People who build and repair model aircraft, model cars and small robot arms need a micro digital servo with metal gears. It turns a horn to the angle that the receiver commands and holds it there. They buy it from a brand that sells online and fit it themselves. They send it back when teeth strip, when a jammed linkage burns it out, or when the lead works loose. It must survive the parcel, and a returned unit should open with common hand tools so that a gear can be changed.

It works outdoors in damp air and vibration, but not in rain.

We mould plastics, rubber and metal powder, cast, stamp, turn, mill, cut gears, heat-treat and assemble electronics. Suppliers provide motors, sensors, bearings, springs, fasteners, magnets and cable.

| Item | Target or limit |
|---|---|
| Volume | 200,000 a year |
| Supply | 4.8 to 6 V |
| Stall torque at 6 V | 3.5 kg cm (0.34 N m) |
| Lasting torque | 0.11 N m |
| Speed at 6 V | 0.11 s per 60° |
| Commanded travel | 60° each side of neutral |
| Jammed horn | no damage in 60 s |
| Mass with lead | at most 21 g |
| Size without lead | at most 45 mm long, 38 mm high |
| Depth below mounting face | at most 22 mm |
| Bay (given) | opening 28.5 × 13.6 mm; screws 34.6 mm apart, in rubber grommets for 4.2 mm holes; 5 mm free beyond one end, under the plate |
| Horn (given) | 46-tooth spline, 5.9 mm across; M2.5 screw |
| Lead | at least 150 mm, three-way receiver plug at 2.54 mm pitch |

The designer's answer:

The bay sets the width. I make the body 28 × 13.2 mm, which leaves 0.25 mm at each end and 0.2 mm at each side of the opening. Everything else has to live inside that.

The loads come from the horn. Stall torque on a 10 mm horn is a pull of 34 N, halfway up the spline, and it can point any way. A jam puts full motor torque through every mesh, and a hard landing does worse.

**Enough gearing in 13 mm**

A brushed N20 motor, 12 × 10 × 15 mm, gives 2.5 mN m at stall and 23,000 rpm at 6 V. Lying down, it would need a crown gear for its first stage. Standing up, it drives plain spur gears and leaves the other half of the case free for the position sensor and board. It stands.

With 0.8 mm walls and 0.15 mm of room, no wheel can exceed 13.2 − 1.6 − 0.3 = 11.3 mm. At module 0.3, the finest our hobs cut, that means 36 teeth. I want 12 teeth on the last pinion, because it then keeps 0.98 mm of steel round a 1.2 mm bore; 8 teeth would leave 0.38 mm. So the last stage is 12:36 at 7.2 mm centres.

The simplest train alternates between one pin and the output axis. Every stage after the motor's 8:32 then shares those centres and gives 3:1, or 4 × 3 × 3 × 3 = 108:1. At 90% a mesh, the output gets 2.5 × 108 × 0.66 = 178 mN m, about half of what I need.

A second pin, only 6.45 mm from the first, allows 8:35 twice. The train becomes 8:32, 8:35, 8:35 and 12:36, about 230:1. Stall torque is 2.5 × 230 × 0.66 = 0.38 N m. Speed is 23,000 / 230 = 100 rpm, or 0.10 s per 60°. The short pin would land almost on the motor's axis, so it stands on a moulded hood over the motor pinion.

**The last mesh and the shaft**

At stall the output teeth carry 0.34 N m / 5.07 mm = 67 N. On 2.2 mm of face, with a relative radius of 0.46 mm, that is about 1,550 MPa of contact stress. Hardened steel flanks yield near 2,500 MPa; brass would not survive. The three compound gears are therefore 42CrMo4.

Cutting them is awkward. Each pinion stands directly on its wheel or hub, where a hob has no way out, and pressing separate pinions on would squeeze thin-walled bores. Metal injection moulding makes wheel and pinion in one piece. The bores are reamed, then the gears are hardened. The two thick wheels, the third gear's and the output's, get a ring groove to half their width, which evens out the section. The motor pinion sees only 2 N at its teeth, so it stays brass, turned and hobbed.

The output shaft is moulded the same way, in stainless 420 because its end is exposed. Spline, wheel, stop lug and drive tongue come in one piece, with journal and shank ground afterwards. The spline is far finer than our hobs.

The shaft runs in two bearings about 6.3 mm apart. When horn pull and tooth force point the same way, the upper one carries 59 + 40 = 99 N. A plain bush there, at a friction of 0.2, would eat 99 × 0.2 × 3 mm = 0.06 N m and leave 0.32, short of the target. So a 6 × 10 × 2.5 mm ball bearing goes in the top cover; it passes over the spline. The foot takes at most 25 + 27 = 52 N. A reamed 3 mm bore in the plastic deck takes this, at 52 / (2.97 × 1.3) = 13 MPa, and costs under 0.02 N m. Its wear and creep in a warm case aren't shown yet; if a lasting load widens it in the test, it needs a bronze bush.

The longer gear pin, 1.2 mm thick, must be held at both ends. Held only in the deck, it would see 67 × 4.95 + 23 × 2.85 = 397 N mm, about 2,400 MPa in bending. With its upper end in the cover, this falls to less than a quarter.

**Knowing where the horn is**

A magnet under the shaft and a sensing chip would not wear. But the shaft's foot ends about 10 mm above the board, so the chip would need a second board. A bought 9 mm potentiometer fills that gap and stands soldered in the one board. An acetal coupler with crossed slots joins it to the shaft's tongue. The slots are 0.06 mm tighter than what they grip, so the sensor follows without play, and they slide to absorb misalignment.

The potentiometer turns 220°. The lug meets two blocks on the deck at 90° each side, so a horn forced past its travel never reaches the sensor's own ends. The lug sees 0.34 N m / 3.7 mm = 92 N there, and its round side meets the flat block along a line only 1.2 mm high, which will dent the nylon. How deep the dent gets when warm and damp is to be tested; if it's too deep, the lug needs flat sides.

**Three shells and four screws**

The case is injection-moulded PA6-GF30 in three sections. The middle one carries motor, sensor and pins on a 1 mm deck; the top one carries bearing and ears; the bottom one closes the board in. Walls have 0.5° of draft, while the seats that grip pins and bearing have none. Four 1.4 × 22 mm screws run from below through the lower two and reach 3.8 mm into the top cover, where they cut their own thread. Motor, board and pins have 0.2 mm of room at their ends, so the seams close first.

The flat lead leaves through a soft TPE strain relief in a notch at the lower seam. Closing the case squeezes it onto the lead, and a keeper behind the wall holds the relief in place. Only the squeeze holds the lead itself. Inside, two short wires run from the board to the motor.

Assembly starts with the empty middle case on an anvil, where the pins are pressed in. Motor with pinion, sensor with coupler, and board with lead follow from below. The greased gears and the shaft go in from above, then the top cover with its bearing. Strain relief, bottom cover, screws and label finish it. For a gear change, the four screws come out and the top cover lifts off with the bearing.

**What holds and what doesn't**

- Volume: not shown yet. Every moulded piece comes from permanent tooling, but cavities and cycle times, also for reaming, grinding and assembly, must be worked out for 200,000 a year.
- Stall torque: to be tested. I calculate 0.38 N m, less up to 0.02 at the foot bearing and whatever board, fuse and lead lose at 1.4 A, so the margin is thin. Together these three may add 0.2 ohm to the motor's 4.3: 0.38 × 4.3 / 4.5 − 0.02 = 0.34 N m. Should it measure less, the motor must be stronger.
- Speed: 0.10 s unloaded by calculation, which leaves 9% of the speed for friction; to be tested.
- Supply: to be tested at both ends of the range. At 4.8 V I expect about 0.8 × 0.34 = 0.27 N m after the same losses, and 0.125 s.
- Lasting torque: to be tested. About 0.41 A through 4.3 ohms is 0.7 W of heat in a closed case. The flanks then see under 900 MPa.
- Jammed horn: to be tested. The controller must cut the current to 0.4 A after 2 s. If the controller or a bridge transistor failed with no fuse behind it, 6 V × 1.4 A = 8.4 W would keep heating a closed plastic case, which can burn a hand or start a fire. So a resettable fuse sits in the board's supply, under the potentiometer. At room temperature it holds 0.75 A and trips at 1.5 A, so a cold one may pass 1.4 A until the case has warmed. At 60 °C such fuses lose about a third of both: it then holds 0.5 A and trips at 1.0 A, where a 0.5 A fuse would hold only 0.33 A. Before release, tests must show that it passes 1.4 A for those 2 s but trips if it lasts, and that it carries the 0.41 A of lasting torque in a hot case without tripping.
- Travel: met, 60° each side, with stops at 90°.
- Mass: to be tested on the scales. I estimate 17.5 to 18.5 g.
- Size: met, 40.2 mm over the ears and 34.1 mm high.
- Depth below the ears: met, 19.3 mm.
- Bay: the body and the 34.6 mm hole spacing fit. The strain relief stands out 3.2 mm, within the free 5 mm, but the servo must be tilted in and the soft relief bent past the plate's edge, and the lead has only about 2 mm left in which to turn. To be tested; if it jams, the relief's nose must be shortened.
- Horn: met, 46 teeth, 5.9 mm across, tapped M2.5.
- Lead: met, 180 mm with the specified plug.
- Opening for repair: met, four cross-recess screws.
- Parcel, vibration and a tug on the lead: to be tested. If the lead slips, the relief must be moulded onto it.

The weak spots stay open. Free play at the horn is nearly 1° as drawn, and I estimate 1.4° at mid-tolerance with the nylon swollen by damp. The last mesh alone gives 0.03 / 5.4 mm = 0.32°. The buyer has yet to be asked whether 1.4° holds a horn closely enough. There is no clutch, so a crash goes straight into the teeth. Their root strength, at stall and in a crash, must be worked out before release, and the gears widened if it is too low. Neither seams nor shaft are sealed. Damp air reaches the board and the steel gears, which have only their grease against rust; that is to be tested. If damp harms them, the board needs a lacquer and the gears a stainless steel. Rain must stay out.

design.py (build123d, millimetres) builds the pieces and their assembly, and ends with product, the parts list, where each made piece names the folder of its shop programs. Its other words: bodies: what moves as one, the first standing still; joins: how the copies of a body hold; joints: a tree, each at 0 in the pose drawn; couples: gears, screws, belts and cables; cables: drawn only; order: each copy with the way it comes from, and how far; show: about six seconds of the product at work; yearly: how many are made in a year; spec: the ratings, loads, sizes and flows of such a product; drives: what moves each axis; tools: tool points with their payload. Part 1 of 2:

FILE: design.py
"""Digital micro servo with metal gears: 28 x 13.2 x 29.7 mm, 3.5 kg cm and 0.11 s per 60 degrees at 6 V."""
from math import acos, asin, cos, pi, radians, sin, tan
from typing import NamedTuple

from build123d import *


# ---- Case. Its three sections share one origin, on the floor under the middle of the base.
LENGTH, WIDTH = 28, 13.2
LOWER_SEAM, UPPER_SEAM = 6.3, 19.3
CORNER_R, TOP_CORNER_R, BLEND = 0.7, 0.3, 0.2
DRAFT = 0.5
WALL = 1
SLIP = 0.05  # play a side at moulded lips and pockets
FINE = 0.03  # play on diameter at the output's journal and inside bought units
FLOAT = 0.2  # end play of what the case shuts in, so that its seams close first
LEAD_IN = 0.3

# Axes, all upright on the centreline
OUTPUT_X = 7
TRAVEL = 60  # commanded, each side of neutral
STALL_TORQUE = 0.34  # N m at 6 V

# Top cover
EAR_SPAN, EAR_T, EAR_R = 40.2, 1.6, 1
MOUNT_PITCH, MOUNT_D, MOUNT_SLOT = 34.6, 4.2, 1.8  # takes the rubber grommets and eyelets of a micro servo bay
EJECTOR_D, EJECTOR_X, EJECTOR_Y, EJECTOR_DEPTH = 2, 15, 4.1, 0.1
SLOPE_FOOT, SLOPE_X, STEP_Z, TOWER_Z = 24.6, -4.7, 26.7, 29.6
LOBE_R, LOBE_BLEND, FOOT_BLEND, BEVEL_W, BEVEL_H = 4.1, 1.5, 0.15, 0.75, 0.6
PLATEAU_R, PLATEAU_BLEND, PLATEAU_Z = 3.2, 1.2, 29.7
COLLAR_D, COLLAR_Z, COLLAR_R, SHAFT_HOLE = 8.4, 29.85, 0.1, 6.2
CAP_D, CAP_Z, CAP_R = 2.4, 30.2, 0.3
PAD_FOOT_X, PAD_TOP_X, PAD_FOOT_W, PAD_TOP_W = -13, -12.1, 12.1, 11.9
LABEL_X, LABEL_L, LABEL_W, LABEL_R = -8.1, 6.7, 10.8, 0.8
CORE_X, CORE_Y, CORE_D = 1.7, 4.5, 1.8  # lighten the tower's corners
LABEL_T, LABEL_RECESS, LABEL_GAP = 0.1, 0.2, 0.1

# Bottom cover and case screws
SCREW_X, SCREW_Y, BOSS_R = 12.35, 5, 1.5
HEAD_D, HEAD_H, HEAD_R = 2.5, 1.1, 0.45
BASE_Z = 0.15  # the screw heads stand a little proud of the base
SCREW_D, SCREW_L, SCREW_PITCH = 1.4, 22, 0.45
SCREW_CLEAR, SCREW_PILOT = 1.5, 1.2
DIMPLE_D, DIMPLE_DEPTH, PIP_D = 2, 0.25, 0.9
FLOOR_Z, TRAY_WALL, LIP_H, LIP_T, LIP_DRAFT = 1.2, 1.5, 0.8, 0.9, 3
THIN_WALL = 0.8  # where a wall gives way to a gear, the bearing or the motor

# Middle case
DECK_UNDER, DECK_Z = 17.2, 18.2
GATE_D, GATE_X, GATE_Y = 0.8, 5.3, 3.3  # pip of the gate on one stop, under the output wheel's groove
HOOD_R, HOOD_ROOM_Z, HOOD_Z = 3.1, 19.2, 20.6
PIN_BOSS_R, OUTPUT_BOSS_R, OUTPUT_BOSS_Z = 1.5, 2.5, 22
RIB_T, KEY_RIB_PITCH = 1, 4
STOP_X, STOP_Y, STOP_W, STOP_Z = 3, 2.8, 2.5, 23.6
BUTTRESS_L, BUTTRESS_T = 4, 1.2


# ---- Gear train: 32/8 x 35/8 x 35/8 x 36/12 = 230:1
class Gear(NamedTuple):
    module: float
    teeth: int
    shift: float
    width: float
    topping: float = 0  # taken off the tip diameter, so that the teeth keep a land
    pressure_angle: float = 20

    @property
    def tip_d(self):
        return self.module * (self.teeth + 2 + 2 * self.shift) - self.topping

    @property
    def root_d(self):
        return self.module * (self.teeth - 2.5 + 2 * self.shift)


def centres(pinion, wheel):
    return pinion.module * (pinion.teeth + wheel.teeth) / 2


MODULE = 0.3
SHIFT, TOPPING, ROOT_RADIUS = 0.5, 0.1, 0.3  # shift and root radius in modules
MOTOR_PINION, WHEEL_1 = Gear(MODULE, 8, SHIFT, 1.1, TOPPING), Gear(MODULE, 32, -SHIFT, 0.7)
PINION_1, WHEEL_2 = Gear(MODULE, 8, SHIFT, 1.25, TOPPING), Gear(MODULE, 35, -SHIFT, 0.7)
PINION_2, WHEEL_3 = Gear(MODULE, 8, SHIFT, 1.75, TOPPING), Gear(MODULE, 35, -SHIFT, 1.4)
PINION_3, OUTPUT_WHEEL = Gear(MODULE, 12, SHIFT, 2.5), Gear(MODULE, 36, -SHIFT, 2.2)
BACKLASH, END_PLAY, GEAR_ROOM = 0.015, 0.1, 0.15
MIDDLE_X = OUTPUT_X - centres(PINION_3, OUTPUT_WHEEL)
SHORT_X = MIDDLE_X - centres(PINION_1, WHEEL_2)
MOTOR_X = MIDDLE_X - centres(MOTOR_PINION, WHEEL_1)
HUB_D, HUB_H, CUP_D, CUP_H = 4.5, 2, 3.1, 1.9  # the first gear's hub is a cup over the middle pin's boss
GROOVE_D, GROOVE_W, GROOVE_DRAFT = 6.7, 1.5, 3  # a ring groove cores the two thick wheels to half their width
MOTOR_PINION_Z, GEAR_1_Z, GEAR_2_Z, OUTPUT_WHEEL_Z = 17.9, 18.2, 21.25, 23.9
GEAR_3_Z = GEAR_1_Z + WHEEL_1.width + HUB_H + PINION_1.width + END_PLAY / 2
PRESS, PIN_GRIP, PUSH = 0.015, 0.012, 0.03  # on diameter: the motor pinion's fit; the pins' in the deck; a push fit in the case (a side, at the potentiometer's ribs)
EDGE = 0.1  # small chamfers and margins
MIDDLE_PIN_D, MIDDLE_PIN_L, MIDDLE_PIN_Z = 1.2, 11, 17.7
SHORT_PIN_D, SHORT_PIN_L, SHORT_PIN_Z = 1, 5.8, 19.7
PIN_PLAY = 0.015  # the pins are ground so much under the gears' reamed bores; gears and pins run greased
MIDDLE_FOOT_Z, MIDDLE_HEAD_Z = GEAR_1_Z + CUP_H - END_PLAY / 2, GEAR_3_Z + WHEEL_3.width + PINION_3.width + END_PLAY  # the bosses' faces
SHORT_FOOT_Z, SHORT_HEAD_Z = GEAR_2_Z - END_PLAY / 2, GEAR_2_Z + WHEEL_2.width + PINION_2.width + END_PLAY

# ---- Output shaft, in one piece with its wheel, stop lug and drive tongue
SPLINE = Gear(0.125, 46, -0.4, 4, pressure_angle=30)  # 46-tooth servo spline, 5.9 across; finer than any hob, so moulded
SPLINE_BEVEL_W, SPLINE_BEVEL_H = 0.6, 0.4
SPLINE_Z, RUN_OUT = 30.1, 0.35  # its grooves run out into the plain shank
HORN_THREAD, HORN_PITCH, HORN_THREAD_L, HORN_HOLE_L = 2.5, 0.45, 4, 5.5  # M2.5 horn screw
BEARING_BORE, BEARING_D, BEARING_W = 6, 10, 2.5  # MR106, which passes over the spline
BEARING_Z = TOWER_Z - THIN_WALL - BEARING_W
INNER_RING_D, OUTER_RING_BORE = 6.9, 8.9
SHANK_D = BEARING_BORE - 0.006  # g5, slides into the bearing
JOURNAL_BORE, JOURNAL_L, JOURNAL_Z, NECK_D = 3, 2, 20.3, 3.2  # the journal ends below the lug, out of the grinding wheel's way
JOURNAL_D = JOURNAL_BORE - FINE
THRUST_Z = OUTPUT_WHEEL_Z - END_PLAY  # a push on the shaft sets the wheel on this face of the deck's boss
LUG_D, LUG_H, LUG_R = 1.5, 1.5, 3.7
TONGUE_T, TONGUE_H = 1, 1.4

# ---- Motor, potentiometer and board
MOTOR_D, MOTOR_FLATS, MOTOR_L, MOTOR_SHAFT_D = 12, 10, 15, 1  # N20 can
MOTOR_BOSS_D, MOTOR_BOSS_H, MOTOR_TAIL_D, MOTOR_TAIL_H = 4, 0.6, 4.5, 1
MOTOR_TAB, MOTOR_TAB_Y = (1.4, 0.3, 1.1), 3.7
POT_W, POT_R, POT_H, POT_BUSH_D, POT_BUSH_H = 9, 2, 4, 3.2, 1.2
POT_Z, POT_SHAFT_D, POT_FLATS, POT_SHAFT_L = 15.2, 1.5, 1, 2.6
# The coupler's crossed slots slide on the potentiometer's flats and the shaft's tongue, so that it passes little side load or thrust
COUPLER_D, COUPLER_WEB, COUPLER_SLOT, COUPLER_ROOM = 2.7, 0.8, 1.2, 0.2
COUPLER_GRIP = 0.06  # the slots are held within 0.04 each way, so that the jaws always grip and leave the feedback no play
COUPLER_FLATS = 2.2  # they keep the gate's vestige off the bore
COUPLER_Z = POT_Z + POT_SHAFT_L - COUPLER_SLOT
POT_LEG_D, POT_SHOULDER_D, POT_LEG_X, POT_LEG_PITCH, POT_LEG_L = 0.5, 1.1, 4.65, 1.8, 4.4
BOARD_Z, BOARD_T, BOARD_GAP, BOARD_START = 8.6, 0.8, 0.2, -0.9
WIRE_HOLE = 0.8
FUSE, FUSE_X = (3.2, 1.6, 1), 5  # size 1206, on the board under the potentiometer
LEAD_PAD_X, LEAD_PAD_PITCH, MOTOR_PAD_X, MOTOR_PAD_Y = 1.7, 1.7, 0.5, 4.1
MOTOR_WIRE_D = 0.7

# ---- Lead, strain relief and plug
LEAD_Z, LEAD_L, WIRE_D = 5.25, 180, 1.1
FLANGE_W, FLANGE_H, FLANGE_T, FLANGE_R = 5.8, 3.4, 1.3, 0.4
NOSE_W, NOSE_H, NOSE_L, NOSE_TAPER = 5, 2.7, 1.9, 8
NOTCH_W, KEEPER_T = 4.8, 0.8
SQUEEZE = 0.12  # on each face of the neck: the closed case presses its 0.62 walls onto the lead by a fifth
NOTCH_H = 2 * (LOWER_SEAM - LEAD_Z)
PLUG_L, PLUG_W, PLUG_H, PLUG_PITCH = 14, 7.9, 2.6, 2.54  # JR servo plug, on 0.64 square pins at 2.54
CONTACT_W, CONTACT_L, CONTACT_X = 1.6, 11, 2
TURN_R, COIL_R, COIL_TURNS, COIL_RISE, FAN_L = 4.5, 8.5, 2.5, 1.3, 8


def level(z):
    return Plane.XY.offset(z)


def under(z):
    """A sketch plane that looks down."""
    return Plane((0, 0, z), x_dir=(1, 0, 0), z_dir=(0, 0, -1))


def lean(height):
    """What a drafted wall moves over that height."""
    return height * tan(radians(DRAFT))


def screw_places():
    return GridLocations(2 * SCREW_X, 2 * SCREW_Y, 2, 2)


def corner_blocks(radius):
    """The four corners, each rounded about its screw."""
    with BuildSketch() as corners:
        with GridLocations(2 * (SCREW_X + radius), 2 * (SCREW_Y + radius), 2, 2):
            RectangleRounded(4 * radius, 4 * radius, radius)
    return corners.sketch


def room_outline(wall, boss_r=BOSS_R):
    """The inside of the case, between its walls and corner bosses."""
    with BuildSketch() as room:
        Rectangle(LENGTH - 2 * wall, WIDTH - 2 * wall)
        add(corner_blocks(boss_r), mode=Mode.SUBTRACT)
    return room.sketch


def motor_outline(play=0):
    with BuildSketch() as can:
        Circle(MOTOR_D / 2 + play)
        Rectangle(2 * MOTOR_D, MOTOR_FLATS + 2 * play, mode=Mode.INTERSECT)
    return can.sketch


def drafted(sketch, height, angle=DRAFT):
    """Prisms on the sketch's plane whose sides lean inward by the angle."""
    prisms = []
    for outline in sketch.faces():
        plane = Plane(outline)
        with BuildPart() as prism:
            extrude(outline, amount=height)
            draft([face for face in prism.faces() if abs(face.normal_at().dot(plane.z_dir)) < 0.5], plane, angle)
        prisms.append(prism.part)
    return prisms


def drafted_pin(d, height, lead_in=0):
    """A boss, or the room of a hole, that narrows from z = 0; a hole may start with a lead-in."""
    foot = [(d / 2 + lead_in, 0), (d / 2, lead_in)] if lead_in else [(d / 2, 0)]
    with BuildPart() as pin:
        with BuildSketch(Plane.XZ):
            Polygon((0, 0), *foot, (d / 2 - lean(height - lead_in), height), (0, height), align=None)
        revolve(axis=Axis.Z)
    return pin.part


def slope_z(x):
    return SLOPE_FOOT + (STEP_Z - SLOPE_FOOT) * (x + LENGTH / 2) / (SLOPE_X + LENGTH / 2)


def label_pad():
    """The level pad that rises out of the slope, with leaning front and cheeks."""
    apex = Vector(SLOPE_X, PAD_FOOT_W / 2, STEP_Z)
    top = Vector(PAD_TOP_X, PAD_TOP_W / 2, STEP_Z)
    foot = Vector(PAD_FOOT_X, PAD_FOOT_W / 2, slope_z(PAD_FOOT_X))
    cheek = Plane(apex, z_dir=(foot - apex).cross(top - apex))
    with BuildPart() as pad:
        with BuildSketch(Plane.XZ):
            Polygon(*[(p.X, p.Z) for p in (apex, top, foot)], align=None)
        extrude(amount=PAD_FOOT_W / 2, both=True)
        split(bisect_by=cheek, keep=Keep.BOTTOM)
        split(bisect_by=Plane.XZ, keep=Keep.BOTTOM)
        mirror(about=Plane.XZ)
    return pad.part


def tower_outline(inset, corner_r):
    """The tall block over the output gear, with its lobe over the middle pin."""
    with BuildSketch() as plan:
        with Locations((MIDDLE_X + inset, 0)):
            RectangleRounded(LENGTH / 2 - MIDDLE_X - 2 * inset, WIDTH - 2 * inset, corner_r, align=(Align.MIN, Align.CENTER))
        with Locations((MIDDLE_X, 0)):
            Circle(LOBE_R - inset)
        fillet([v for v in plan.vertices() if v.X < OUTPUT_X and WALL < abs(v.Y) < LOBE_R + EDGE], LOBE_BLEND + inset)
    return plan.sketch


def top_skin():
    """The outside of the top cover, as one solid."""
    shoulder = TOWER_Z - BEVEL_H
    inset = lean(shoulder - UPPER_SEAM)
    with BuildPart() as tower:
        add(drafted(level(UPPER_SEAM) * tower_outline(0, TOP_CORNER_R + inset), shoulder - UPPER_SEAM))
        loft([level(shoulder) * tower_outline(inset, TOP_CORNER_R), level(TOWER_Z) * tower_outline(inset + BEVEL_W, TOP_CORNER_R)], ruled=True)
    with BuildPart() as skin:
        with BuildSketch(level(UPPER_SEAM), mode=Mode.PRIVATE) as plan:
            with Locations((OUTPUT_X, 0)):
                Rectangle(LENGTH / 2 + OUTPUT_X, WIDTH, align=(Align.MAX, Align.CENTER))
        add(drafted(plan.sketch, STEP_Z - UPPER_SEAM))
        with BuildSketch(Plane.XZ):
            Polygon((-LENGTH / 2, SLOPE_FOOT), (SLOPE_X, STEP_Z), (-LENGTH / 2, STEP_Z), align=None)
        extrude(amount=WIDTH, both=True, mode=Mode.SUBTRACT)
        fillet([edge for edge in skin.edges() if edge.center().X < WALL - LENGTH / 2 and abs(edge.tangent_at().Z) > 0.9], TOP_CORNER_R)
        rim = [edge for edge in skin.edges() if edge.center().Z > SLOPE_FOOT - EDGE and edge.center().X < OUTPUT_X - WALL]
        fillet([edge for edge in rim if abs(edge.center().X - SLOPE_X) > EDGE], BLEND)
        add(label_pad())
        add(tower.part)
        fillet([edge for edge in skin.edges().filter_by(Plane.XY) if abs(edge.center().Z - STEP_Z) < EDGE / 2
                and MIDDLE_X - LOBE_R - EDGE < edge.center().X < MIDDLE_X + WALL and abs(edge.center().Y) < WIDTH / 2 - WALL / 2], FOOT_BLEND)
        # Keyhole plateau, shaft collar and the cap over the middle pin
        with BuildSketch(level(TOWER_Z)) as keyhole:
            with Locations((MIDDLE_X, 0)):
                Circle(PLATEAU_R)
            with Locations((OUTPUT_X, 0)):
                Circle(COLLAR_D / 2 - EDGE)
            fillet([v for v in keyhole.vertices() if abs(v.Y) > 0.1], PLATEAU_BLEND)
        extrude(amount=PLATEAU_Z - TOWER_Z)
        with Locations((OUTPUT_X, 0, TOWER_Z)):
            add(drafted_pin(COLLAR_D, COLLAR_Z - TOWER_Z))
        fillet(skin.faces().sort_by(Axis.Z)[-1].edges(), COLLAR_R)
        with Locations((MIDDLE_X, 0, PLATEAU_Z)):
            add(drafted_pin(CAP_D, CAP_Z - PLATEAU_Z))
        fillet(skin.faces().sort_by(Axis.Z)[-1].edges(), CAP_R)
        # Slotted ears
        with BuildSketch(level(UPPER_SEAM), mode=Mode.PRIVATE) as ears:
            RectangleRounded(EAR_SPAN, WIDTH, EAR_R)
        add(drafted(ears.sketch, EAR_T))
        with BuildSketch(Plane.XZ):  # blends at the ears' roots
            half = LENGTH / 2 - lean(EAR_T + BLEND) + BLEND
            with Locations((0, UPPER_SEAM + EAR_T)):
                Rectangle(2 * half, BLEND, align=(Align.CENTER, Align.MIN))
            with Locations((0, UPPER_SEAM + EAR_T + BLEND)), GridLocations(2 * half, 0, 2, 1):
                Circle(BLEND, mode=Mode.SUBTRACT)
        extrude(amount=WIDTH / 2 - TOP_CORNER_R - EDGE, both=True)
        with BuildSketch(under(UPPER_SEAM + EAR_T), mode=Mode.PRIVATE) as slots:
            with GridLocations(MOUNT_PITCH, 0, 2, 1):
                Circle(MOUNT_D / 2)
            with GridLocations(EAR_SPAN, 0, 2, 1):
                Rectangle(MOUNT_D, MOUNT_SLOT)
        add(drafted(slots.sketch, 2 * EAR_T), mode=Mode.SUBTRACT)
        # Recess for the label
        with BuildSketch(level(STEP_Z)):
            with Locations((LABEL_X, 0)):
                RectangleRounded(LABEL_L + 2 * LABEL_GAP, LABEL_W + 2 * LABEL_GAP, LABEL_R + LABEL_GAP)
        extrude(amount=-LABEL_RECESS, mode=Mode.SUBTRACT)
    return skin.part


def top_room():
    """The gear room under the top cover."""
    ceiling = STEP_Z - LABEL_RECESS - WALL
    with BuildPart() as room:
        add(drafted(level(UPPER_SEAM) * room_outline(WALL), BEARING_Z - UPPER_SEAM))
        with BuildSketch(Plane.XZ):  # the ceiling follows slope and step
            Polygon((-LENGTH / 2, SLOPE_FOOT - WALL), (SLOPE_X - WALL, ceiling), (MIDDLE_X + WALL, ceiling),
                    (MIDDLE_X + WALL + lean(TOWER_Z - ceiling), TOWER_Z), (-LENGTH / 2, TOWER_Z), align=None)
        extrude(amount=WIDTH, both=True, mode=Mode.SUBTRACT)
        with BuildSketch(level(UPPER_SEAM), mode=Mode.PRIVATE) as pad_core:  # the label pad is cored out
            with Locations((LABEL_X + WALL / 2, 0)):
                RectangleRounded(LABEL_L, 2 * (SCREW_Y - BOSS_R) + WALL, LABEL_R)
        add(drafted(pad_core.sketch, ceiling - UPPER_SEAM))
        # The walls are thinned beside the large wheels
        for x, gear, z in ((SHORT_X, WHEEL_2, GEAR_2_Z), (MIDDLE_X, WHEEL_3, GEAR_3_Z), (OUTPUT_X, OUTPUT_WHEEL, OUTPUT_WHEEL_Z)):
            height = min(z + gear.width + LEAD_IN, BEARING_Z) - UPPER_SEAM
            with Locations((x, 0, UPPER_SEAM)):
                add(drafted_pin(gear.tip_d + 2 * (GEAR_ROOM + lean(height)), height))
        # The lobe holds the last pinion, and is cored out round the pin's boss
        with Locations((MIDDLE_X, 0, UPPER_SEAM)):
            add(drafted_pin(2 * (LOBE_R - WALL), BEARING_Z - UPPER_SEAM))
        with BuildSketch(mode=Mode.PRIVATE) as cores:
            with Locations((MIDDLE_X, 0)):
                Circle(LOBE_R - WALL - lean(BEARING_Z - UPPER_SEAM))
                Circle(PIN_BOSS_R, mode=Mode.SUBTRACT)
                Rectangle(LOBE_R, 2 * LOBE_R, align=(Align.MIN, Align.CENTER), mode=Mode.SUBTRACT)
        add(drafted(level(BEARING_Z) * cores.sketch, TOWER_Z - WALL - BEARING_Z))
        with Locations((CORE_X, 0, BEARING_Z)), GridLocations(0, 2 * CORE_Y, 1, 2):
            add(drafted_pin(CORE_D, TOWER_Z - WALL - BEARING_Z))
        for x, d, root, face in ((SHORT_X, 2 * PIN_BOSS_R, ceiling + WALL, SHORT_HEAD_Z), (MIDDLE_X, 2 * PIN_BOSS_R - EDGE, BEARING_Z, MIDDLE_HEAD_Z)):
            with Locations(under(root) * Pos(x, 0)):
                add(drafted_pin(d, root - face), mode=Mode.SUBTRACT)
    return room.part


def seat(d, depth, lead_in=LEAD_IN):
    """The room of a seat that grips: no draft, and a lead-in at z = 0."""
    with BuildPart() as hole:
        with BuildSketch(Plane.XZ):
            Polygon((0, 0), (d / 2 + lead_in, 0), (d / 2, lead_in), (d / 2, depth), (0, depth), align=None)
        revolve(axis=Axis.Z)
    return hole.part


def make_top_cover():
    with BuildPart() as cover:
        add(top_skin())
        add(top_room(), mode=Mode.SUBTRACT)
        with Locations((OUTPUT_X, 0, BEARING_Z)):
            add(seat(BEARING_D - PUSH, BEARING_W), mode=Mode.SUBTRACT)
            Cylinder(SHAFT_HOLE / 2, 2 * (CAP_Z - BEARING_Z), mode=Mode.SUBTRACT)
            Cylinder((INNER_RING_D + OUTER_RING_BORE) / 4, 2 * (BEARING_W + GEAR_ROOM), mode=Mode.SUBTRACT)  # the shoulder clears the inner ring
        # The pins' upper seats have their size, without play
        for x, d, mouth, tip in ((MIDDLE_X, MIDDLE_PIN_D, MIDDLE_HEAD_Z, MIDDLE_PIN_Z + MIDDLE_PIN_L), (SHORT_X, SHORT_PIN_D, SHORT_HEAD_Z, SHORT_PIN_Z + SHORT_PIN_L)):
            with Locations((x, 0, mouth)):
                add(seat(d - PIN_PLAY, tip + FLOAT - mouth), mode=Mode.SUBTRACT)
        for x, top in ((-SCREW_X, SLOPE_FOOT - WALL), (SCREW_X, TOWER_Z - 1.5 * WALL)):  # pilot holes, which also core out the corners
            with Locations((x, 0, UPPER_SEAM)), GridLocations(0, 2 * SCREW_Y, 1, 2):
                add(drafted_pin(SCREW_PILOT, top - UPPER_SEAM, 2 * EDGE), mode=Mode.SUBTRACT)
        with BuildSketch(level(UPPER_SEAM)):  # ejector marks under the ears
            with GridLocations(2 * EJECTOR_X, 2 * EJECTOR_Y, 2, 2):
                Circle(EJECTOR_D / 2)
        extrude(amount=EJECTOR_DEPTH, mode=Mode.SUBTRACT)
    return cover.part


def first_wheel_well():
    """The way in for the first gear; it thins the deck and cuts the hood open toward the motor pinion."""
    floor = DECK_UNDER + THIN_WALL
    height = THRUST_Z - floor
    with BuildPart() as well:
        with Locations((MIDDLE_X, 0, floor)):
            foot = WHEEL_1.tip_d / 2 + GEAR_ROOM
            Cone(foot, foot + 2 * lean(height), height, align=(Align.CENTER, Align.CENTER, Align.MIN))
    return well.part


def end_stops():
    """Two blocks that the stop lug meets 90 degrees from neutral, each on a buttress that runs under the lug's way."""
    face_x = OUTPUT_X - LUG_D / 2 + lean(STOP_Z - DECK_Z)
    with BuildPart() as stops:
        with BuildSketch(level(DECK_Z), mode=Mode.PRIVATE) as blocks:
            with Locations((face_x, 0)), GridLocations(0, 2 * STOP_Y + STOP_W, 1, 2):
                Rectangle(face_x - STOP_X, STOP_W, align=(Align.MAX, Align.CENTER))
            with Locations((MIDDLE_X, 0)):
                Circle(WHEEL_3.tip_d / 2 + GEAR_ROOM, mode=Mode.SUBTRACT)
        add(drafted(blocks.sketch, STOP_Z - DECK_Z))
        with BuildSketch(level(DECK_Z), mode=Mode.PRIVATE) as braces:
            with Locations((face_x - RIB_T, 0)):
                Rectangle(RIB_T + LEAD_IN, 2 * LUG_R, align=(Align.MIN, Align.CENTER))
                with GridLocations(0, 2 * LUG_R, 1, 2):
                    Rectangle(RIB_T + BUTTRESS_L, BUTTRESS_T, align=(Align.MIN, Align.CENTER))
        add(drafted(braces.sketch, OUTPUT_BOSS_Z - DECK_Z))
    return stops.part


def middle_skin(stock=0):
    """The middle case before it is hollowed from below: walls, lip and gear deck."""
    with BuildPart() as skin:
        with BuildSketch(level(LOWER_SEAM), mode=Mode.PRIVATE) as plan:
            RectangleRounded(LENGTH, WIDTH, CORNER_R)
        add(drafted(plan.sketch, UPPER_SEAM - LOWER_SEAM))
        # Lip that locates the top cover, round the sunk deck
        add(drafted(level(UPPER_SEAM) * room_outline(WALL + SLIP, BOSS_R + SLIP), LIP_H, LIP_DRAFT))
        well = under(UPPER_SEAM + LIP_H) * room_outline(WALL + LIP_T, BOSS_R + LIP_T)
        add(drafted(well, UPPER_SEAM + LIP_H - DECK_Z), mode=Mode.SUBTRACT)
        with Locations((MIDDLE_X, 0, UPPER_SEAM)):
            Box(WHEEL_1.tip_d / 2, WIDTH, LIP_H, align=(Align.CENTER, Align.CENTER, Align.MIN), mode=Mode.SUBTRACT)
        # Hood over the motor pinion, which carries the short pin
        with Locations((MOTOR_X, 0, DECK_Z)):
            add(drafted_pin(2 * HOOD_R, HOOD_Z - DECK_Z))
        with Locations((SHORT_X, 0, HOOD_Z)):
            add(drafted_pin(2 * PIN_BOSS_R + EDGE, SHORT_FOOT_Z - HOOD_Z))
        # Plain bearing of the output shaft, tied by a rib to the two stops; beside the third wheel it rises to the thrust face
        with Locations((OUTPUT_X, 0, DECK_Z)):
            add(drafted_pin(2 * OUTPUT_BOSS_R, THRUST_Z - DECK_Z))
        with BuildSketch(under(THRUST_Z), mode=Mode.PRIVATE) as way:
            with Locations((OUTPUT_X - LUG_D / 2, 0)):
                Rectangle(OUTPUT_BOSS_R, 3 * OUTPUT_BOSS_R, align=(Align.MAX, Align.CENTER))
        add(drafted(way.sketch, THRUST_Z - OUTPUT_BOSS_Z), mode=Mode.SUBTRACT)
        with Locations(under(THRUST_Z) * Pos(OUTPUT_X, 0)):
            add(drafted_pin(NECK_D + 2 * GEAR_ROOM, THRUST_Z - OUTPUT_BOSS_Z), mode=Mode.SUBTRACT)
        add(end_stops())
        with Locations((GATE_X, GATE_Y, STOP_Z)):
            add(drafted_pin(GATE_D, THRUST_Z - STOP_Z))
        add(first_wheel_well(), mode=Mode.SUBTRACT)
        with Locations((MIDDLE_X, 0, DECK_UNDER)):
            add(drafted_pin(CUP_D - 2 * GEAR_ROOM, MIDDLE_FOOT_Z - DECK_UNDER))
        # Blind press seats of the two pins, and the bore of the output's journal
        for x, d, top, floor in ((MIDDLE_X, MIDDLE_PIN_D - PIN_PLAY - PIN_GRIP, MIDDLE_FOOT_Z, MIDDLE_PIN_Z),
                                 (SHORT_X, SHORT_PIN_D - PIN_PLAY - PIN_GRIP, SHORT_FOOT_Z, SHORT_PIN_Z),
                                 (OUTPUT_X, JOURNAL_BORE - 2 * stock, OUTPUT_BOSS_Z, JOURNAL_Z - FLOAT)):
            with Locations(under(top) * Pos(x, 0)):
                add(seat(d, top - floor, EDGE), mode=Mode.SUBTRACT)
        # Upper halves of the screw passages
        with Locations(under(UPPER_SEAM)), screw_places():
            add(drafted_pin(SCREW_CLEAR + 2 * lean((UPPER_SEAM - LOWER_SEAM) / 2), (UPPER_SEAM - LOWER_SEAM) / 2), mode=Mode.SUBTRACT)
    return skin.part


def make_middle_case(stock=0):
    """As finished or, with that much reaming stock a side in the journal's bore, as moulded."""
    ledge = BOARD_Z + BOARD_T
    inset, depth = lean(ledge - LOWER_SEAM), DECK_UNDER - ledge
    with BuildPart() as case:
        add(middle_skin(stock))
        # Room below the board
        add(drafted(level(LOWER_SEAM) * room_outline(WALL), ledge - LOWER_SEAM), mode=Mode.SUBTRACT)
        # Motor pocket with its lead-in
        with Locations((MOTOR_X, 0, ledge)):
            add(drafted(motor_outline(SLIP + lean(depth)), depth), mode=Mode.SUBTRACT)
            add(drafted(motor_outline(LEAD_IN), 2 * LEAD_IN, 30), mode=Mode.SUBTRACT)
        # Bay of the potentiometer, with four ribs that grip it against turning and back the board
        with BuildSketch(mode=Mode.PRIVATE) as bay:
            add(room_outline(WALL + inset, BOSS_R + inset))
            with Locations((BOARD_START, 0)):
                Rectangle(2 * LENGTH, WIDTH, align=(Align.MIN, Align.CENTER), mode=Mode.INTERSECT)
            with Locations((MOTOR_X, 0)):
                Circle(MOTOR_D / 2 + WALL, mode=Mode.SUBTRACT)
            with Locations((OUTPUT_X, 0)), GridLocations(KEY_RIB_PITCH, WIDTH, 2, 2):
                Rectangle(RIB_T, WIDTH - POT_W + 2 * (PUSH - lean(POT_Z - ledge)), mode=Mode.SUBTRACT)
        add(drafted(level(ledge) * bay.sketch, depth), mode=Mode.SUBTRACT)
        # Seat of the motor's boss
        with Locations((MOTOR_X, 0, DECK_UNDER)):
            add(seat(MOTOR_BOSS_D - PUSH, HOOD_ROOM_Z - DECK_UNDER, EDGE), mode=Mode.SUBTRACT)
        # A sleeve under the deck seats the potentiometer's bush and houses the coupler
        with Locations(under(DECK_UNDER) * Pos(OUTPUT_X, 0)):
            add(drafted_pin(POT_BUSH_D + 2 * (WALL + EDGE), DECK_UNDER - POT_Z))
        with Locations((OUTPUT_X, 0, POT_Z)):
            add(seat(POT_BUSH_D + 2 * SLIP, POT_BUSH_H + EDGE), mode=Mode.SUBTRACT)
            height = JOURNAL_Z - FLOAT - POT_Z
            add(drafted_pin(COUPLER_D + 2 * (COUPLER_ROOM + lean(height)), height), mode=Mode.SUBTRACT)
        with Locations(level(LOWER_SEAM)), screw_places():
            add(drafted_pin(SCREW_CLEAR + 2 * lean((UPPER_SEAM - LOWER_SEAM) / 2), (UPPER_SEAM - LOWER_SEAM) / 2), mode=Mode.SUBTRACT)
    return case.part


def bottom_skin():
    """The outside of the bottom cover, as one solid."""
    with BuildPart() as skin:
        with BuildSketch(under(LOWER_SEAM), mode=Mode.PRIVATE) as plan:
            RectangleRounded(LENGTH, WIDTH, CORNER_R)
        add(drafted(plan.sketch, LOWER_SEAM - BASE_Z))
        fillet(skin.faces().sort_by(Axis.Z)[0].edges(), 2 * EDGE)
        add(drafted(corner_blocks(BOSS_R), HEAD_H, LIP_DRAFT), mode=Mode.SUBTRACT)
        with Locations(level(BASE_Z)):  # gate dimple
            add(turned((0, 0), (DIMPLE_D, 0), (DIMPLE_D - DIMPLE_DEPTH, DIMPLE_DEPTH), (0, DIMPLE_DEPTH)), mode=Mode.SUBTRACT)
        with Locations(under(BASE_Z + DIMPLE_DEPTH)):
            add(drafted_pin(PIP_D, DIMPLE_DEPTH))
    return skin.part


def make_bottom_cover():
    motor_back = DECK_UNDER - MOTOR_L
    with BuildPart() as cover:
        add(bottom_skin())
        # Lip that locates it in the middle case, and the tray inside
        add(drafted(level(LOWER_SEAM) * room_outline(WALL + SLIP, BOSS_R + SLIP), LIP_H, LIP_DRAFT))
        rim, step = LOWER_SEAM + LIP_H, HEAD_H + WALL
        add(drafted(under(rim) * room_outline(TRAY_WALL, BOSS_R - SLIP), rim - step), mode=Mode.SUBTRACT)
        add(drafted(under(step) * room_outline(TRAY_WALL + lean(rim - step), BOSS_R + LIP_T), step - FLOOR_Z), mode=Mode.SUBTRACT)
        with BuildSketch(level(FLOOR_Z)):  # the floor is thinned under the motor's tail and tabs
            with Locations((MOTOR_X, 0)):
                RectangleRounded(MOTOR_TAIL_D + 2 * LEAD_IN, 2 * MOTOR_TAB_Y + WALL, WALL)
        extrude(amount=BASE_Z + THIN_WALL - FLOOR_Z, mode=Mode.SUBTRACT)
        # Two ribs back the motor, two posts keep the board up
        with BuildSketch(level(FLOOR_Z), mode=Mode.PRIVATE) as ribs:
            with Locations((MOTOR_X, 0)), GridLocations(MOTOR_D - 3 * RIB_T, 0, 2, 1):
                Rectangle(RIB_T, 3 * RIB_T)
        add(drafted(ribs.sketch, motor_back - FLOAT - FLOOR_Z))
        with BuildSketch(level(FLOOR_Z), mode=Mode.PRIVATE) as posts:
            with Locations((OUTPUT_X, 0)), GridLocations(0, WIDTH - 2 * WALL - RIB_T - 2 * EDGE, 1, 2):
                Rectangle(2 * RIB_T, RIB_T)
        add(drafted(posts.sketch, BOARD_Z - FLOAT - FLOOR_Z))
        # Notch for the strain relief
        with Locations((LENGTH / 2, 0, LOWER_SEAM)):
            Box(4 * TRAY_WALL, NOTCH_W, 2 * NOTCH_H, mode=Mode.SUBTRACT)
        with Locations(under(LOWER_SEAM)), screw_places():
            add(drafted_pin(SCREW_CLEAR + 2 * lean(LOWER_SEAM - HEAD_H), LOWER_SEAM - HEAD_H), mode=Mode.SUBTRACT)
    return cover.part


def make_label():
    with BuildPart() as label:
        with BuildSketch():
            RectangleRounded(LABEL_L, LABEL_W, LABEL_R)
        extrude(amount=LABEL_T)
    return label.part


def make_strain_relief():
    """Along x, with the case's end face at x = 0."""
    with BuildPart() as relief:
        with BuildSketch(Plane.YZ):
            RectangleRounded(FLANGE_W, FLANGE_H, 1.5 * FLANGE_R)
        extrude(amount=FLANGE_T)
        fillet(relief.edges().filter_by(Plane.YZ), FLANGE_R - EDGE)
        with BuildSketch(Plane.YZ.offset(FLANGE_T), mode=Mode.PRIVATE) as nose:
            RectangleRounded(NOSE_W, NOSE_H, 1.5 * FLANGE_R)
        add(drafted(nose.sketch, NOSE_L, NOSE_TAPER))
        fillet(relief.faces().sort_by(Axis.X)[-1].edges(), FLANGE_R / 2)
        with BuildSketch(Plane.YZ):  # neck in the notch
            Rectangle(NOTCH_W, NOTCH_H + 2 * SQUEEZE)
        extrude(amount=-TRAY_WALL - END_PLAY)
        with BuildSketch(Plane.YZ.offset(-TRAY_WALL - END_PLAY)):  # keeper behind the wall
            RectangleRounded(FLANGE_W, FLANGE_H, 1.5 * FLANGE_R)
        extrude(amount=-KEEPER_T)
        with BuildSketch(Plane.YZ):
            SlotOverall(3 * WIRE_D, WIRE_D)
        extrude(amount=2 * FLANGE_H, both=True, mode=Mode.SUBTRACT)
    return relief.part


def toothed(gear, gap_first=False):
    """The gear's section, as a sketch; a tooth lies on +x, or else a gap."""
    alpha = radians(gear.pressure_angle)
    pitch_r, root_r, tip_r = gear.module * gear.teeth / 2, gear.root_d / 2, gear.tip_d / 2
    base_r = pitch_r * cos(alpha)
    thickness = gear.module * (pi / 2 + 2 * gear.shift * tan(alpha)) - BACKLASH
    foot_r = max(root_r, base_r)
    blend = ROOT_RADIUS * gear.module if foot_r > root_r else 0
    spread = asin(blend / (root_r + blend))
    blend_r = (root_r + blend) * cos(spread)

    def flank(r, tooth, side, beyond=0):
        roll = acos(min(base_r / r, 1))
        half = thickness / (2 * pitch_r) + tan(alpha) - alpha - tan(roll) + roll + beyond
        angle = 2 * pi * (tooth + gap_first / 2) / gear.teeth + side * half
        return r * cos(angle), r * sin(angle)

    with BuildSketch() as section:
        with BuildLine() as outline:
            with BuildLine(mode=Mode.PRIVATE) as tooth:
                for side in (-1, 1):
                    Spline(*[flank(foot_r + (tip_r - foot_r) * (k / 5) ** 1.5, 0, side) for k in range(6)])
                    if blend:
                        Line(flank(blend_r, 0, side), flank(foot_r, 0, side))
                        RadiusArc(flank(root_r, 0, side, spread), flank(blend_r, 0, side), -side * blend)
                RadiusArc(flank(tip_r, 0, -1), flank(tip_r, 0, 1), -tip_r)
                RadiusArc(flank(root_r, 0, 1, spread), flank(root_r, 1, -1, spread), -root_r)
            add([edge.rotate(Axis.Z, 360 * k / gear.teeth) for k in range(gear.teeth) for edge in tooth.edges()])
        make_face()
    return section.sketch


def turned(*profile):
    """A turned blank from (diameter, z) corners."""
    with BuildPart() as blank:
        with BuildSketch(Plane.XZ):
            Polygon(*[(d / 2, z) for d, z in profile], align=None)
        revolve(axis=Axis.Z)
    return blank.part


def bore(d, foot, top):
    """The room of a gear's bore, with a lead-in at its foot."""
    return turned((0, foot), (d + 2 * EDGE, foot), (d, foot + EDGE), (d, top), (0, top))


def groove_ring():
    with BuildSketch() as ring:
        Circle((GROOVE_D + GROOVE_W) / 2)
        Circle((GROOVE_D - GROOVE_W) / 2, mode=Mode.SUBTRACT)
    return ring.sketch


def make_motor_pinion():
    with BuildPart() as pinion:
        extrude(toothed(MOTOR_PINION), amount=MOTOR_PINION.width)
        add(bore(MOTOR_SHAFT_D - PRESS, 0, MOTOR_PINION.width), mode=Mode.SUBTRACT)
    return pinion.part


# The cluster gears as finished or, with that much reaming stock a side, as sintered
def make_first_gear(stock=0):
    pinion_z = WHEEL_1.width + HUB_H
    with BuildPart() as gear:
        extrude(toothed(WHEEL_1, gap_first=True), amount=WHEEL_1.width)
        add(drafted_pin(HUB_D, pinion_z))
        extrude(level(pinion_z) * toothed(PINION_1), amount=PINION_1.width)
        add(drafted_pin(CUP_D + 2 * lean(CUP_H), CUP_H, EDGE), mode=Mode.SUBTRACT)
        add(bore(MIDDLE_PIN_D - 2 * stock, CUP_H, pinion_z + PINION_1.width), mode=Mode.SUBTRACT)
    return gear.part


def make_second_gear(stock=0):
    with BuildPart() as gear:
        extrude(toothed(WHEEL_2, gap_first=True), amount=WHEEL_2.width)
        extrude(level(WHEEL_2.width) * toothed(PINION_2), amount=PINION_2.width)
        add(bore(SHORT_PIN_D - 2 * stock, 0, WHEEL_2.width + PINION_2.width), mode=Mode.SUBTRACT)
    return gear.part


def make_third_gear(stock=0):
    with BuildPart() as gear:
        extrude(toothed(WHEEL_3), amount=WHEEL_3.width)
        add(drafted(under(WHEEL_3.width) * groove_ring(), WHEEL_3.width / 2, GROOVE_DRAFT), mode=Mode.SUBTRACT)
        extrude(level(WHEEL_3.width) * toothed(PINION_3, gap_first=True), amount=PINION_3.width)
        add(bore(MIDDLE_PIN_D - 2 * stock, 0, WHEEL_3.width + PINION_3.width), mode=Mode.SUBTRACT)
    return gear.part


def shaft_blank(stock=0):
    """The output shaft as sintered, with that much grinding stock on journal and shank. The wheel's underside is at z = 0."""
    foot, bearing_z, spline_z = JOURNAL_Z - OUTPUT_WHEEL_Z, BEARING_Z - OUTPUT_WHEEL_Z, SPLINE_Z - OUTPUT_WHEEL_Z
    top, wide = spline_z + SPLINE.width, 2 * SPLINE.tip_d
    journal_d, shank_d = JOURNAL_D + 2 * stock, SHANK_D + 2 * stock
    with BuildPart() as spline:
        extrude(level(spline_z) * toothed(SPLINE), amount=SPLINE.width)
        add(turned((SPLINE.tip_d - 2 * SPLINE_BEVEL_W, top), (wide, top), (SPLINE.tip_d + 2 * SPLINE_BEVEL_W, top - 2 * SPLINE_BEVEL_H)), mode=Mode.SUBTRACT)
    with BuildPart() as shaft:
        extrude(toothed(OUTPUT_WHEEL), amount=OUTPUT_WHEEL.width)
        with BuildSketch(mode=Mode.PRIVATE) as core:  # the wheel stays solid round the lug
            add(groove_ring())
            Rectangle(GROOVE_D, LUG_D + WALL, align=(Align.MIN, Align.CENTER), mode=Mode.SUBTRACT)
        add(drafted(core.sketch, OUTPUT_WHEEL.width / 2, GROOVE_DRAFT), mode=Mode.SUBTRACT)
        with Locations(under(0) * Pos(LUG_R, 0)):
            add(drafted_pin(LUG_D, LUG_H))
        # Journal and neck, shoulder against the bearing's inner ring, and shank
        add(turned((0, foot), (JOURNAL_D - 2 * LEAD_IN, foot), (journal_d, foot + LEAD_IN + stock), (journal_d, foot + JOURNAL_L),
                   (NECK_D, foot + JOURNAL_L), (NECK_D, 0), (0, 0)))
        add(turned((0, OUTPUT_WHEEL.width), (INNER_RING_D, OUTPUT_WHEEL.width), (INNER_RING_D, bearing_z), (shank_d, bearing_z),
                   (shank_d, spline_z - stock), (SHANK_D, spline_z), (SPLINE.root_d - EDGE, spline_z + RUN_OUT), (0, spline_z + RUN_OUT)))
        add(spline.part)
        with BuildSketch(under(foot)):  # tongue that turns the coupler, square to the lug
            Circle(JOURNAL_D / 2 - LEAD_IN)
            Rectangle(TONGUE_T, JOURNAL_D, mode=Mode.INTERSECT)
        extrude(amount=TONGUE_H)
        chamfer(shaft.faces().sort_by(Axis.Z)[0].edges().filter_by(GeomType.LINE), 2 * EDGE)
    return shaft.part


def make_output_shaft():
    top, core_d = SPLINE_Z + SPLINE.width - OUTPUT_WHEEL_Z, HORN_THREAD - HORN_PITCH
    with BuildPart() as shaft:
        add(shaft_blank())
        # Tapped for the horn screw
        add(turned((0, top), (HORN_THREAD + 2 * EDGE, top), (HORN_THREAD, top - EDGE), (HORN_THREAD, top - HORN_THREAD_L), (core_d, top - HORN_THREAD_L),
                   (core_d, top - HORN_HOLE_L), (0, top - HORN_HOLE_L - 0.3 * core_d)), mode=Mode.SUBTRACT)
    return shaft.part


def make_coupler():
    """A stubby cylinder with a slot in each end, at right angles."""
    height = COUPLER_SLOT + COUPLER_WEB + TONGUE_H
    with BuildPart() as coupler:
        Cylinder(COUPLER_D / 2, height, align=(Align.CENTER, Align.CENTER, Align.MIN))
        chamfer(coupler.edges().filter_by(GeomType.CIRCLE), EDGE)
        Box(2 * COUPLER_D, COUPLER_FLATS, 2 * height, mode=Mode.INTERSECT)
        for plane, width, mouth, floor in ((Plane.YZ, POT_FLATS, 0, COUPLER_SLOT), (Plane.XZ, TONGUE_T, height, height - TONGUE_H)):
            half, throat = (width - COUPLER_GRIP) / 2, mouth + (EDGE if floor > mouth else -EDGE)
            with BuildSketch(plane):
                Polygon((0, mouth), (half + EDGE, mouth), (half, throat), (half, floor), (0, floor), align=None)
                mirror(about=Plane.YZ)
            extrude(amount=COUPLER_D, both=True, mode=Mode.SUBTRACT)
    return coupler.part


def board_outline():
    gap = WALL + BOARD_GAP
    with BuildSketch() as outline:
        add(room_outline(gap, BOSS_R + BOARD_GAP))
        with Locations((BOARD_START, 0)):
            Rectangle(LENGTH, WIDTH, align=(Align.MIN, Align.CENTER), mode=Mode.INTERSECT)
        with Locations((MOTOR_X, 0)):
            Circle(MOTOR_D / 2 + BOARD_GAP, mode=Mode.SUBTRACT)
    return outline.sketch


LEAD_PADS = [(LEAD_PAD_X, k * LEAD_PAD_PITCH) for k in (1, 0, -1)]  # ground, supply, signal
MOTOR_PADS = [(MOTOR_PAD_X, k * MOTOR_PAD_Y) for k in (1, -1)]
POT_PADS = [(OUTPUT_X + POT_LEG_X, k * POT_LEG_PITCH) for k in (-1, 0, 1)]  # ground, wiper, 3.3 V


def make_control_board():
    with BuildPart() as board:
        extrude(board_outline(), amount=BOARD_T)
        with Locations(level(BOARD_T)), Locations(*LEAD_PADS, *MOTOR_PADS, *POT_PADS):
            Hole(WIRE_HOLE / 2)
    return board.part


# ---- Bought parts
def make_motor():
    """Its front face at z = 0."""
    with BuildPart() as motor:
        extrude(motor_outline(), amount=-MOTOR_L)
        fillet(motor.faces().sort_by(Axis.Z)[-1].edges(), LEAD_IN)
        add(turned((0, 0), (MOTOR_BOSS_D, 0), (MOTOR_BOSS_D, MOTOR_BOSS_H - EDGE), (MOTOR_BOSS_D - 2 * EDGE, MOTOR_BOSS_H), (0, MOTOR_BOSS_H)))
        with Locations(under(-MOTOR_L)):
            Cylinder(MOTOR_TAIL_D / 2, MOTOR_TAIL_H, align=(Align.CENTER, Align.CENTER, Align.MIN))
            with GridLocations(0, 2 * MOTOR_TAB_Y, 1, 2):
                Box(*MOTOR_TAB, align=(Align.CENTER, Align.CENTER, Align.MIN))
        with Locations(level(MOTOR_BOSS_H)):
            Hole((MOTOR_SHAFT_D + FINE) / 2, MOTOR_L + MOTOR_BOSS_H + END_PLAY)
    return motor.part


def make_motor_shaft():
    top = MOTOR_PINION_Z + MOTOR_PINION.width - DECK_UNDER
    return turned((0, -MOTOR_L), (MOTOR_SHAFT_D, -MOTOR_L), (MOTOR_SHAFT_D, top - EDGE), (MOTOR_SHAFT_D - 2 * EDGE, top), (0, top))


def make_potentiometer():
    """Its seating face at z = 0."""
    with BuildPart() as pot:
        with BuildSketch():
            RectangleRounded(POT_W, POT_W, POT_R)
        extrude(amount=-POT_H)
        chamfer(pot.faces().sort_by(Axis.Z)[-1].edges(), LEAD_IN)
        add(turned((0, 0), (POT_BUSH_D, 0), (POT_BUSH_D, POT_BUSH_H - EDGE), (POT_BUSH_D - 2 * EDGE, POT_BUSH_H), (0, POT_BUSH_H)))
        root = WALL - POT_H
        for d, length in ((POT_LEG_D, POT_LEG_L), (POT_SHOULDER_D, POT_Z + root - BOARD_Z - BOARD_T)):  # the legs' shoulders stand on the board
            with BuildSketch(level(root)):
                with Locations((POT_LEG_X, 0)), GridLocations(0, POT_LEG_PITCH, 1, 3):
                    Circle(d / 2)
            extrude(amount=-length)
        with Locations(level(POT_BUSH_H)):
            Hole((POT_SHAFT_D + FINE) / 2, POT_BUSH_H + POT_H - WALL + END_PLAY)
    return pot.part


def make_potentiometer_shaft():
    with BuildPart() as shaft:
        add(turned((0, WALL - POT_H), (POT_SHAFT_D, WALL - POT_H), (POT_SHAFT_D, POT_SHAFT_L - EDGE), (POT_SHAFT_D - 2 * EDGE, POT_SHAFT_L), (0, POT_SHAFT_L)))
        with Locations(level(POT_SHAFT_L)), GridLocations(0, POT_FLATS + POT_SHAFT_D, 1, 2):
            Box(POT_SHAFT_D, POT_SHAFT_D, 2 * (COUPLER_SLOT + EDGE), mode=Mode.SUBTRACT)
    return shaft.part


def make_fuse():
    """Its soldered face at z = 0."""
    with BuildPart() as fuse:
        Box(*FUSE, align=(Align.CENTER, Align.CENTER, Align.MIN))
    return fuse.part


def make_inner_ring():
    return turned((INNER_RING_D, 0), (INNER_RING_D, BEARING_W), (BEARING_BORE + 2 * EDGE, BEARING_W), (BEARING_BORE, BEARING_W - EDGE),
                  (BEARING_BORE, EDGE), (BEARING_BORE + 2 * EDGE, 0))


def make_outer_ring():
    inside, sunk = INNER_RING_D + 2 * FINE, 2 * EDGE
    return turned((OUTER_RING_BORE, 0), (BEARING_D - 2 * EDGE, 0), (BEARING_D, EDGE), (BEARING_D, BEARING_W - EDGE), (BEARING_D - 2 * EDGE, BEARING_W),
                  (OUTER_RING_BORE, BEARING_W), (OUTER_RING_BORE, BEARING_W - sunk), (inside, BEARING_W - sunk), (inside, sunk), (OUTER_RING_BORE, sunk))


def dowel(d, length):
    return turned((0, 0), (d - 2 * EDGE, 0), (d, EDGE), (d, length - EDGE), (d - 2 * EDGE, length), (0, length))


def make_middle_pin():
    return dowel(MIDDLE_PIN_D - PIN_PLAY, MIDDLE_PIN_L)


def make_short_pin():
    return dowel(SHORT_PIN_D - PIN_PLAY, SHORT_PIN_L)

def make_case_screw():
    """Pan head with a cross recess; the shank points to -z."""
    with BuildPart() as screw:
        Cylinder(HEAD_D / 2, HEAD_H, align=(Align.CENTER, Align.CENTER, Align.MIN))
        fillet(screw.faces().sort_by(Axis.Z)[-1].edges(), HEAD_R)
        add(turned((0, 0), (SCREW_D, 0), (SCREW_D, SCREW_PITCH - SCREW_L), (SCREW_D - SCREW_PITCH, -SCREW_L), (0, -SCREW_L)))
        for plane in (Plane.XZ, Plane.YZ):
            with BuildSketch(plane):
                Polygon((-0.8, HEAD_H), (-0.25, 0.3), (0.25, 0.3), (0.8, HEAD_H), align=None)
            extrude(amount=0.18, both=True, mode=Mode.SUBTRACT)
    return screw.part


def make_plug():
    """The wires enter at x = 0; two bevelled edges key it in the receiver."""
    with BuildPart() as plug:
        Box(PLUG_L, PLUG_W, PLUG_H, align=(Align.MIN, Align.CENTER, Align.CENTER))
        chamfer(plug.edges().filter_by(Axis.X).group_by(Axis.Z)[0], 0.6)
        with GridLocations(0, PLUG_PITCH, 1, 3):
            Box(CONTACT_X + CONTACT_L, CONTACT_W, CONTACT_W, align=(Align.MIN, Align.CENTER, Align.CENTER), mode=Mode.SUBTRACT)
            Box(PLUG_L, 0.9, 0.9, align=(Align.MIN, Align.CENTER, Align.CENTER), mode=Mode.SUBTRACT)
        with BuildSketch(level(CONTACT_W / 2)):  # windows round the latch tongues
            with Locations((PLUG_L * 0.42, 0)), GridLocations(0, PLUG_PITCH, 1, 3):
                Rectangle(5, CONTACT_W)
            with Locations((PLUG_L * 0.42 - 1, 0)), GridLocations(0, PLUG_PITCH, 1, 3):
                Rectangle(3, 1.1, mode=Mode.SUBTRACT)
        extrude(amount=PLUG_H, mode=Mode.SUBTRACT)
    return plug.part


def make_plug_contact():
    with BuildPart() as contact:
        Box(CONTACT_L, CONTACT_W, CONTACT_W, align=(Align.MIN, Align.CENTER, Align.CENTER))
        with BuildSketch(Plane.YZ):  # crimp barrel
            Circle(WIRE_D / 2)
        extrude(amount=2, mode=Mode.SUBTRACT)
        with BuildSketch(Plane.YZ.offset(CONTACT_L)):  # socket for a 0.64 square pin
            Rectangle(0.64, 0.64)
        extrude(amount=-6, mode=Mode.SUBTRACT)
    return contact.part


LEAD_X = LENGTH / 2 + FLANGE_T + NOSE_L
COIL_X = LEAD_X + TURN_R - COIL_R
COIL_Y = TURN_R + LEAD_L - pi / 2 * TURN_R - 2 * pi * COIL_R * COIL_TURNS - FAN_L
PLUG_PLACE = Location((COIL_X - COIL_R, COIL_Y - FAN_L, PLUG_H / 2), (0, 0, -90))


def lead_wire(k):
    """The way of one core, k = 1, 0 or -1 across the flat lead, from its pad to its contact."""
    y, rise = k * WIRE_D, BOARD_Z - LEAD_Z
    way = [([LEAD_PAD_X, k * LEAD_PAD_PITCH, BOARD_Z], [0, 0, -1]), ([LEAD_PAD_X + rise, k * LEAD_PAD_PITCH, LEAD_Z], [1, 0, 0]),
           ([LENGTH / 2 - TRAY_WALL - 2 * KEEPER_T, y, LEAD_Z], [1, 0, 0]), ([LEAD_X, y, LEAD_Z], [1, 0, 0]),
           ([LEAD_X + TURN_R - y, TURN_R, LEAD_Z], [0, 1, 0])]
    quarters = round(4 * COIL_TURNS)
    for quarter in range(quarters + 1):
        a, r = quarter * pi / 2, COIL_R - y
        way.append(([COIL_X + r * cos(a), COIL_Y + r * sin(a), PLUG_H / 2 + COIL_RISE * (quarters - quarter) / 4], [-sin(a), cos(a), 0]))
    for depth in (0, CONTACT_X + 2):
        way.append(([COIL_X - COIL_R + k * PLUG_PITCH, COIL_Y - FAN_L - depth, PLUG_H / 2], [0, -1, 0]))
    return [["case", point, heading] for point, heading in way]


def motor_wire(k):
    low, bend = DECK_UNDER - MOTOR_L - 0.5, 2.6
    return [["case", [MOTOR_X + MOTOR_TAB[0] / 2, k * MOTOR_TAB_Y, low], [1, 0, 0]], ["case", [MOTOR_PAD_X - bend, k * MOTOR_PAD_Y, low], [1, 0, 0]],
            ["case", [MOTOR_PAD_X, k * MOTOR_PAD_Y, low + bend], [0, 0, 1]], ["case", [MOTOR_PAD_X, k * MOTOR_PAD_Y, BOARD_Z], [0, 0, 1]]]


if __name__ == "__main__":
    screw, contact = make_case_screw(), make_plug_contact()
    assembly = Compound(children=[
        Location() * make_middle_case(),  # Middle case-1
        Location() * make_top_cover(),  # Top cover-1
        Location() * make_bottom_cover(),  # Bottom cover-1
        *[Location((place.position.X, place.position.Y, HEAD_H), (180, 0, 0)) * screw for place in screw_places()],  # Case screw
        Location((LABEL_X, 0, STEP_Z - LABEL_RECESS)) * make_label(),  # Label-1
        Location((LENGTH / 2, 0, LEAD_Z)) * make_strain_relief(),  # Strain relief-1
        Location((MOTOR_X, 0, DECK_UNDER)) * make_motor(),  # Motor-1
        Location((MOTOR_X, 0, DECK_UNDER)) * make_motor_shaft(),  # Motor shaft-1
        Location((MOTOR_X, 0, MOTOR_PINION_Z)) * make_motor_pinion(),  # Motor pinion-1
        Location((MIDDLE_X, 0, MIDDLE_PIN_Z)) * make_middle_pin(),  # Middle pin-1
        Location((SHORT_X, 0, SHORT_PIN_Z)) * make_short_pin(),  # Short pin-1
        Location((MIDDLE_X, 0, GEAR_1_Z)) * make_first_gear(),  # First gear-1
        Location((SHORT_X, 0, GEAR_2_Z)) * make_second_gear(),  # Second gear-1
        Location((MIDDLE_X, 0, GEAR_3_Z)) * make_third_gear(),  # Third gear-1
        Location((OUTPUT_X, 0, OUTPUT_WHEEL_Z)) * make_output_shaft(),  # Output shaft-1
        Location((OUTPUT_X, 0, COUPLER_Z)) * make_coupler(),  # Coupler-1
        Location((OUTPUT_X, 0, BEARING_Z)) * make_inner_ring(),  # Bearing inner ring-1
        Location((OUTPUT_X, 0, BEARING_Z)) * make_outer_ring(),  # Bearing outer ring-1
        Location((OUTPUT_X, 0, POT_Z)) * make_potentiometer(),  # Potentiometer-1
        Location((OUTPUT_X, 0, POT_Z)) * make_potentiometer_shaft(),  # Potentiometer shaft-1
        Location((0, 0, BOARD_Z)) * make_control_board(),  # Control board-1
        Location((FUSE_X, 0, BOARD_Z + BOARD_T)) * make_fuse(),  # Fuse-1
        PLUG_PLACE * make_plug(),  # Plug-1
        *[PLUG_PLACE * Location((CONTACT_X, k * PLUG_PITCH, 0)) * contact for k in (1, 0, -1)],  # Plug contact
    ])

CASE = {"material": "PA6-GF30", "finish": "#26252a plastic"}
GEAR_STEEL = {"material": "alloy steel 42CrMo4", "finish": "steel"}
MOTOR = "brushed DC motor N20, iron core, 6 V, 23000 rpm, 2.5 mN m and 1.4 A at stall"
POT = "servo potentiometer 9 mm, 5k linear, 220 degrees, flatted shaft 1.5"
BEARING = "miniature ball bearing MR106, 6 x 10 x 2.5"
PLUG = "JR servo plug, 3 ways at 2.54, 3 A, with crimp contacts"
UP, DOWN = [0, 0, 1], [0, 0, -1]


def spindle(name, x, z, **more):
    return {"name": name, "type": "hinge", "on": "case", "moves": name, "at": [x, 0, z], "axis": UP, **more}


def mesh(follows, drive, pinion_gear, wheel_gear, *between):
    return {"follows": follows, "drive": drive, "ratio": -wheel_gear.teeth / pinion_gear.teeth, "between": list(between)}


product = {
    "name": "Digital micro servo with metal gears",
    "yearly": 200000,
    "pieces": {
        "Top cover": {"folder": "top_cover", **CASE},
        "Middle case": {"folder": "middle_case", **CASE},
        "Bottom cover": {"folder": "bottom_cover", **CASE},
        "Label": {"folder": "label", "material": "PET", "finish": "#17151a plastic"},
        "Strain relief": {"folder": "strain_relief", "material": "TPE", "finish": "black rubber"},
        "Motor pinion": {"folder": "motor_pinion", "material": "brass C360", "finish": "brass"},
        "First gear": {"folder": "first_gear", **GEAR_STEEL},
        "Second gear": {"folder": "second_gear", **GEAR_STEEL},
        "Third gear": {"folder": "third_gear", **GEAR_STEEL},
        "Output shaft": {"folder": "output_shaft", "material": "stainless steel 420", "finish": "stainless steel"},
        "Coupler": {"folder": "coupler", "material": "acetal (POM)", "finish": "white plastic"},
        "Control board": {"folder": "control_board", "material": "FR4", "finish": "green plastic"},
        "Case screw": {"bought": "thread-forming screw for plastics 1.4 x 22, pan head, cross recess", "material": "steel", "finish": "blackened steel", "grams": 0.28,
                       "threads": [{"male": True, "d": SCREW_D, "pitch": -SCREW_PITCH, "from": [0, 0, 6 - SCREW_L], "to": [0, 0, -SCREW_L]}]},
        "Motor": {"bought": MOTOR, "material": "steel", "finish": "zinc steel", "grams": 4.4},
        "Motor shaft": {"bought": MOTOR, "material": "steel", "finish": "steel", "grams": 0.1},
        "Potentiometer": {"bought": POT, "material": "PBT", "finish": "#3f8f5a plastic", "grams": 0.6},
        "Potentiometer shaft": {"bought": POT, "material": "brass", "finish": "brass", "grams": 0.1},
        "Fuse": {"bought": "resettable fuse 1206, low-ohm type, holds 0.75 A and trips at 1.5 A at 23 C, 6 V", "material": "FR4", "finish": "black plastic", "grams": 0.02},
        "Bearing inner ring": {"bought": BEARING, "material": "bearing steel 100Cr6", "finish": "steel", "grams": 0.17},
        "Bearing outer ring": {"bought": BEARING, "material": "bearing steel 100Cr6", "finish": "steel", "grams": 0.38},
        "Middle pin": {"bought": "hardened and ground pin 1.2 e6 x 11", "material": "bearing steel 100Cr6", "finish": "steel", "grams": 0.1},
        "Short pin": {"bought": "hardened and ground pin 1 e6 x 5.8", "material": "bearing steel 100Cr6", "finish": "steel", "grams": 0.035},
        "Plug": {"bought": PLUG, "material": "PA6", "finish": "black plastic", "grams": 0.2},
        "Plug contact": {"bought": PLUG, "material": "phosphor bronze", "finish": "gold", "grams": 0.06},
    },
    "bodies": {
        "case": ["Middle case-1"],
        "output": ["Output shaft-1", "Bearing inner ring-1", "Coupler-1", "Potentiometer shaft-1"],
        "third gear": ["Third gear-1"],
        "second gear": ["Second gear-1"],
        "first gear": ["First gear-1"],
        "rotor": ["Motor shaft-1", "Motor pinion-1"],
    },
